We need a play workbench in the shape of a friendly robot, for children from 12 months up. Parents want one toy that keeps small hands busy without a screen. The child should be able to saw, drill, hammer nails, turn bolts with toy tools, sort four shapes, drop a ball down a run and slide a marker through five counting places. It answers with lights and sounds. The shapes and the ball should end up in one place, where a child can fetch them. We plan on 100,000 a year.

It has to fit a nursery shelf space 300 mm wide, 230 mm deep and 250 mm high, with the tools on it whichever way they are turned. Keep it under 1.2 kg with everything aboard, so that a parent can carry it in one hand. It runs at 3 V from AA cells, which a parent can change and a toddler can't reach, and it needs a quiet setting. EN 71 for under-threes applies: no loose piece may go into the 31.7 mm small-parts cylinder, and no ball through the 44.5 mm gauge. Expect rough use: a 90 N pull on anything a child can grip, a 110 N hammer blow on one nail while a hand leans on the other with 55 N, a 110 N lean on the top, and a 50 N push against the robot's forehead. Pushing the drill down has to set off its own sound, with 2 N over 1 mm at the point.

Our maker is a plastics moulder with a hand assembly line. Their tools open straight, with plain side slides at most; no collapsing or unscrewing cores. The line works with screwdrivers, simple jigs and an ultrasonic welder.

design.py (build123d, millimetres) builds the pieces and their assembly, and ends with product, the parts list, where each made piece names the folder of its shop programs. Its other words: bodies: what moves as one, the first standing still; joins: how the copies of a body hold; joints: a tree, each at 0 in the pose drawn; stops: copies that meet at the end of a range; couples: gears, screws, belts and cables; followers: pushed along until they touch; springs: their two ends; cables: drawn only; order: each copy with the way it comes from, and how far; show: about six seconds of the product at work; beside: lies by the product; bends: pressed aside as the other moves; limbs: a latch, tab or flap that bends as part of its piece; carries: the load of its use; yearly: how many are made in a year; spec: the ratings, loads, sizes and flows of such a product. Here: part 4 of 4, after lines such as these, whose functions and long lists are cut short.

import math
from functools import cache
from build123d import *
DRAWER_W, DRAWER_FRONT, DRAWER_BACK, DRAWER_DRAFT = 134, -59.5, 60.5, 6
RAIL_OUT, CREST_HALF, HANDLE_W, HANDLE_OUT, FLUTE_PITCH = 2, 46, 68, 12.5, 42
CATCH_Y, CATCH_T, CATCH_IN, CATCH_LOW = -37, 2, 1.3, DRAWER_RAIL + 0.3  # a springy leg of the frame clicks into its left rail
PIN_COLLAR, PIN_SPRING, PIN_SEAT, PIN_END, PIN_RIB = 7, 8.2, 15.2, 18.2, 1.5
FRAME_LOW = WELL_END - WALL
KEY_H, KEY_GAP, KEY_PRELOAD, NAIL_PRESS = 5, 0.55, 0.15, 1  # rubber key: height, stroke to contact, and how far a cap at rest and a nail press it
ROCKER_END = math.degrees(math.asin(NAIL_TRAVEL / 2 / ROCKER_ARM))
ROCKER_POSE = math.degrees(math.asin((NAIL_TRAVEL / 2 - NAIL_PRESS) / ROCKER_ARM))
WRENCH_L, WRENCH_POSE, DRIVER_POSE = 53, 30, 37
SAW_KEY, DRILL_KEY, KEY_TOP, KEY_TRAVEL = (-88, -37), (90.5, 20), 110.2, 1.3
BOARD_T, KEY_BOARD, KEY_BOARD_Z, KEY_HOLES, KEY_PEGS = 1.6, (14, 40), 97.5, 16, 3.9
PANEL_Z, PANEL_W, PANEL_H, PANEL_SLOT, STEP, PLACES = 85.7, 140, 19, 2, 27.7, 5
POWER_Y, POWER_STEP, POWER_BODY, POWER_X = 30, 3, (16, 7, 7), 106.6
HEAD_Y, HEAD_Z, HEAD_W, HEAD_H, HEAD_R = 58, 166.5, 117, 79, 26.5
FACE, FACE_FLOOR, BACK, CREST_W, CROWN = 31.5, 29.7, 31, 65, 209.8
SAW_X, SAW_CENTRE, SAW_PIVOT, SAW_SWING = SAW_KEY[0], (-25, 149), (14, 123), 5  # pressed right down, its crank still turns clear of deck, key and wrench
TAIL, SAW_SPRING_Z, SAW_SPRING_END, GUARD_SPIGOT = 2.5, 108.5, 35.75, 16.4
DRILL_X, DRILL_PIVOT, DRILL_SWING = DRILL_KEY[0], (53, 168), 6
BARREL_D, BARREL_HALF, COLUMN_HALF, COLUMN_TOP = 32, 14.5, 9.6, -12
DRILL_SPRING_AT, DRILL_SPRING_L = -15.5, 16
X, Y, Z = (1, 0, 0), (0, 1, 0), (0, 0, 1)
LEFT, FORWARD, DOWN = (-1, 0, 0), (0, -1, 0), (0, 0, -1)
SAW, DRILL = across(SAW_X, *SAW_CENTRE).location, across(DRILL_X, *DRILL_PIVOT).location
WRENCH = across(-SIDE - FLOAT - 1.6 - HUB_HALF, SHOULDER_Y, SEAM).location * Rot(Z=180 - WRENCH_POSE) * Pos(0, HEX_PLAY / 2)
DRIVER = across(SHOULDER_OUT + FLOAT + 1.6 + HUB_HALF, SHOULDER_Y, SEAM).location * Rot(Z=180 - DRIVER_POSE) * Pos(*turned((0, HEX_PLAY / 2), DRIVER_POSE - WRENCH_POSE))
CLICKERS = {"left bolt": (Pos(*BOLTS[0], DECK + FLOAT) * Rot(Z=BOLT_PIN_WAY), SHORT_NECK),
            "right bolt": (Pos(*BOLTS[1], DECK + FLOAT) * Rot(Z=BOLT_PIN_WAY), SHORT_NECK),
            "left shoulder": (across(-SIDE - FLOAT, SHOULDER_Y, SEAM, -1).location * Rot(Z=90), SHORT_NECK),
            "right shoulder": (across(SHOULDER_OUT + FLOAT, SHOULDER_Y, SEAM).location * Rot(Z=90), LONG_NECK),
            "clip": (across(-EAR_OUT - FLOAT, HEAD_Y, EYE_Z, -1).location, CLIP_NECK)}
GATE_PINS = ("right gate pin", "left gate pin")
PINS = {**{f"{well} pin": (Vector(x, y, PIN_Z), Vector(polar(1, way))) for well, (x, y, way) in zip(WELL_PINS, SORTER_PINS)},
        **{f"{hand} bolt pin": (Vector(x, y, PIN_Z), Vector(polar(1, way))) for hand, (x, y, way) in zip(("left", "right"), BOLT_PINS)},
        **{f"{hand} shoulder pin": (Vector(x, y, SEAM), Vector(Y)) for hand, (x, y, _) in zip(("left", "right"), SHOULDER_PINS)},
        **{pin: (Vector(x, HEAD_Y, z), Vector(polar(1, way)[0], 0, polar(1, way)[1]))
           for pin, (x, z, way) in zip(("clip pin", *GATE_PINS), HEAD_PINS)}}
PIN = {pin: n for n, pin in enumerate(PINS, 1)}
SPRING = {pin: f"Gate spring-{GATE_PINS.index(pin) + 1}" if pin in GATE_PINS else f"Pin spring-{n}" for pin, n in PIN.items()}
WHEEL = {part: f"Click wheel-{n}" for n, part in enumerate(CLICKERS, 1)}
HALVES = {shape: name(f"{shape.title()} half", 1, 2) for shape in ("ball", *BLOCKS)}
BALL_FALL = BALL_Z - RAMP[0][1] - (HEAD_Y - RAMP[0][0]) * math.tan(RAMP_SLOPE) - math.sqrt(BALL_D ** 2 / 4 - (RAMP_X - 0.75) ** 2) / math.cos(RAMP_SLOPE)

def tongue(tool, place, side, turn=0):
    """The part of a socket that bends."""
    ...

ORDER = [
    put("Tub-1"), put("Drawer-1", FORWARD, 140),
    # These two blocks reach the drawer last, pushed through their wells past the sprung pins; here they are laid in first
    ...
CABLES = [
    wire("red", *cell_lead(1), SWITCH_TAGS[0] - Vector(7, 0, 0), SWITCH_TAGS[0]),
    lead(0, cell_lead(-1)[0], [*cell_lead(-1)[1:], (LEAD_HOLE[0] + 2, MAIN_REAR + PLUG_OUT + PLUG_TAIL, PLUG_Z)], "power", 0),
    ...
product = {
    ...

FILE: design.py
    "limbs": [{"name": "drawer catch", "of": "Frame-1", "box": [[-71, CATCH_Y - 7, CATCH_LOW - 1], [-66, CATCH_Y + 7, FRAME_LOW - 0.5]],
               "at": [CATCH_IN - CATCH_T / 2 - DRAWER_W / 2 - RAIL_OUT, CATCH_Y, FRAME_LOW - 0.5], "axis": list(Y), "range": [0, 2.1]},
              tongue("wrench", WRENCH, 1), tongue("screwdriver", DRIVER, -1, DRIVER_POSE - WRENCH_POSE)],
    "couples": [{"follows": "right eye", "drive": "left eye", "ratio": -1, "between": ["Eye gear-2", "Eye gear-1"]}],
    "followers": [
        {"joint": "drawer catch", "between": ["drawer catch", "Drawer-1"], "toward": -1},
        *[{"joint": f"{tool} tongue", "between": [f"{tool} tongue", bolt], "toward": -1} for tool, bolt in (("wrench", "Short bolt-1"), ("screwdriver", "Long bolt-1"))],
        {"joint": "drill key", "between": ["Drill key-1", "Drill bit-1"], "toward": -1},
        *[{"joint": f"{hand} nail", "between": [f"Nail foot-{n}", "Rocker-1"], "toward": -1} for n, hand in enumerate(("left", "right"), 1)],
        *[{"joint": f"{part} pin", "between": [f"Pin-{PIN[part + ' pin']}", WHEEL[part]], "toward": -1} for part in CLICKERS],
        *[{"joint": pin, "between": [f"Pin-{PIN[pin]}", *HALVES["ball"]], "toward": -1} for pin in GATE_PINS]],
    "bends": [
        ["Rubber key-3", "Rocker-1"], ["Rubber key-4", "Rocker-1"], ["Wiper-1", "Slider board-1"],
        *[[f"Leaf switch-{n}", f"Pin-{n}"] for n in range(1, 7)], ["Leaf switch-8", f"Pin-{PIN['right gate pin']}"],
        ["Leaf switch-7", "Saw left-1"], ["Leaf switch-7", "Saw right-1"]],
    "springs": [
        {"copy": "Saw spring-1", "from": ["saw", [SAW_X, SAW_PIVOT[0] + TAIL, SAW_SPRING_Z]], "to": ["bench", [SAW_X, SAW_SPRING_END, SAW_SPRING_Z]]},
        {"copy": "Drill spring-1", "from": ["bench", list((DRILL * Pos(DRILL_SPRING_AT, COLUMN_TOP)).position)],
         "to": ["drill", list((DRILL * Pos(DRILL_SPRING_AT, COLUMN_TOP + DRILL_SPRING_L)).position)]},
        *[{"copy": f"Rubber key-{n}", "from": ["bench", [*spot, KEY_BOARD_Z]], "to": [f"{tool} key", [*spot, KEY_BOARD_Z + KEY_H - KEY_PRELOAD]]}
          for n, (tool, spot) in enumerate((("saw", SAW_KEY), ("drill", DRILL_KEY)), 1)],
        *[{"copy": SPRING[pin], "from": [pin, list(tip + way * PIN_SPRING)], "to": ["bench", list(tip + way * PIN_SEAT)]} for pin, (tip, way) in PINS.items()]],
    "cables": CABLES,
    "order": ORDER,
    "beside": [*HALVES["round"], *HALVES["square"]],
    "carries": [{"on": ["Drawer-1"], "newtons": 2}, {"on": ["Deck-1"], "newtons": 110}],  # the loose pieces; a toddler who leans on the bench
    "show": [
        {"move": {"power": POWER_STEP, "saw": SAW_SWING, "drill": DRILL_SWING, "saw key": KEY_TRAVEL, "rocker": ROCKER_POSE + ROCKER_END, "block": 45}, "seconds": 1},
        {"light": True, "seconds": 0.3},
        {"move": {"crank": 720, "bit": 360, "drill bolt": 180, "left eye": 360, "left bolt": 180, "right bolt": -180, "slider": 4 * STEP, "ball": -BALL_FALL}, "seconds": 2.7},
        {"move": {"saw": 0, "drill": 0, "saw key": 0, "left shoulder": -45, "right shoulder": 45, "clip": -45, "drawer": 90}, "seconds": 1.8}],
    "spec": {"grams": 1040, "volts": 3, "size": [None, None, 220],
             "work": [{"drive": "drill", "by": "hand", "out": "drill key", "travel": 1, "newtons": 2}],
             # A toy for under three years bears a pull of 90 N on what a child can grip, a toddler's push, and a hammer blow
             "loads": [{"on": "Head front-1", "newtons": 50, "way": list(Y), "at": [0, HEAD_Y - FACE, 190]},
                       {"on": "Head back-1", "newtons": 90, "way": list(Z)},
                       {"on": "Lime nail-1", "newtons": 110, "way": list(DOWN)}, {"on": "Purple nail-1", "newtons": 55, "way": list(DOWN)},
                       {"on": "Slider-1", "newtons": 90, "way": list(FORWARD)}, {"on": "Hammer clip-1", "newtons": 90, "way": list(DOWN)},
                       {"joint": "saw", "newtons": 90}, {"joint": "drill", "newtons": 90}]}}
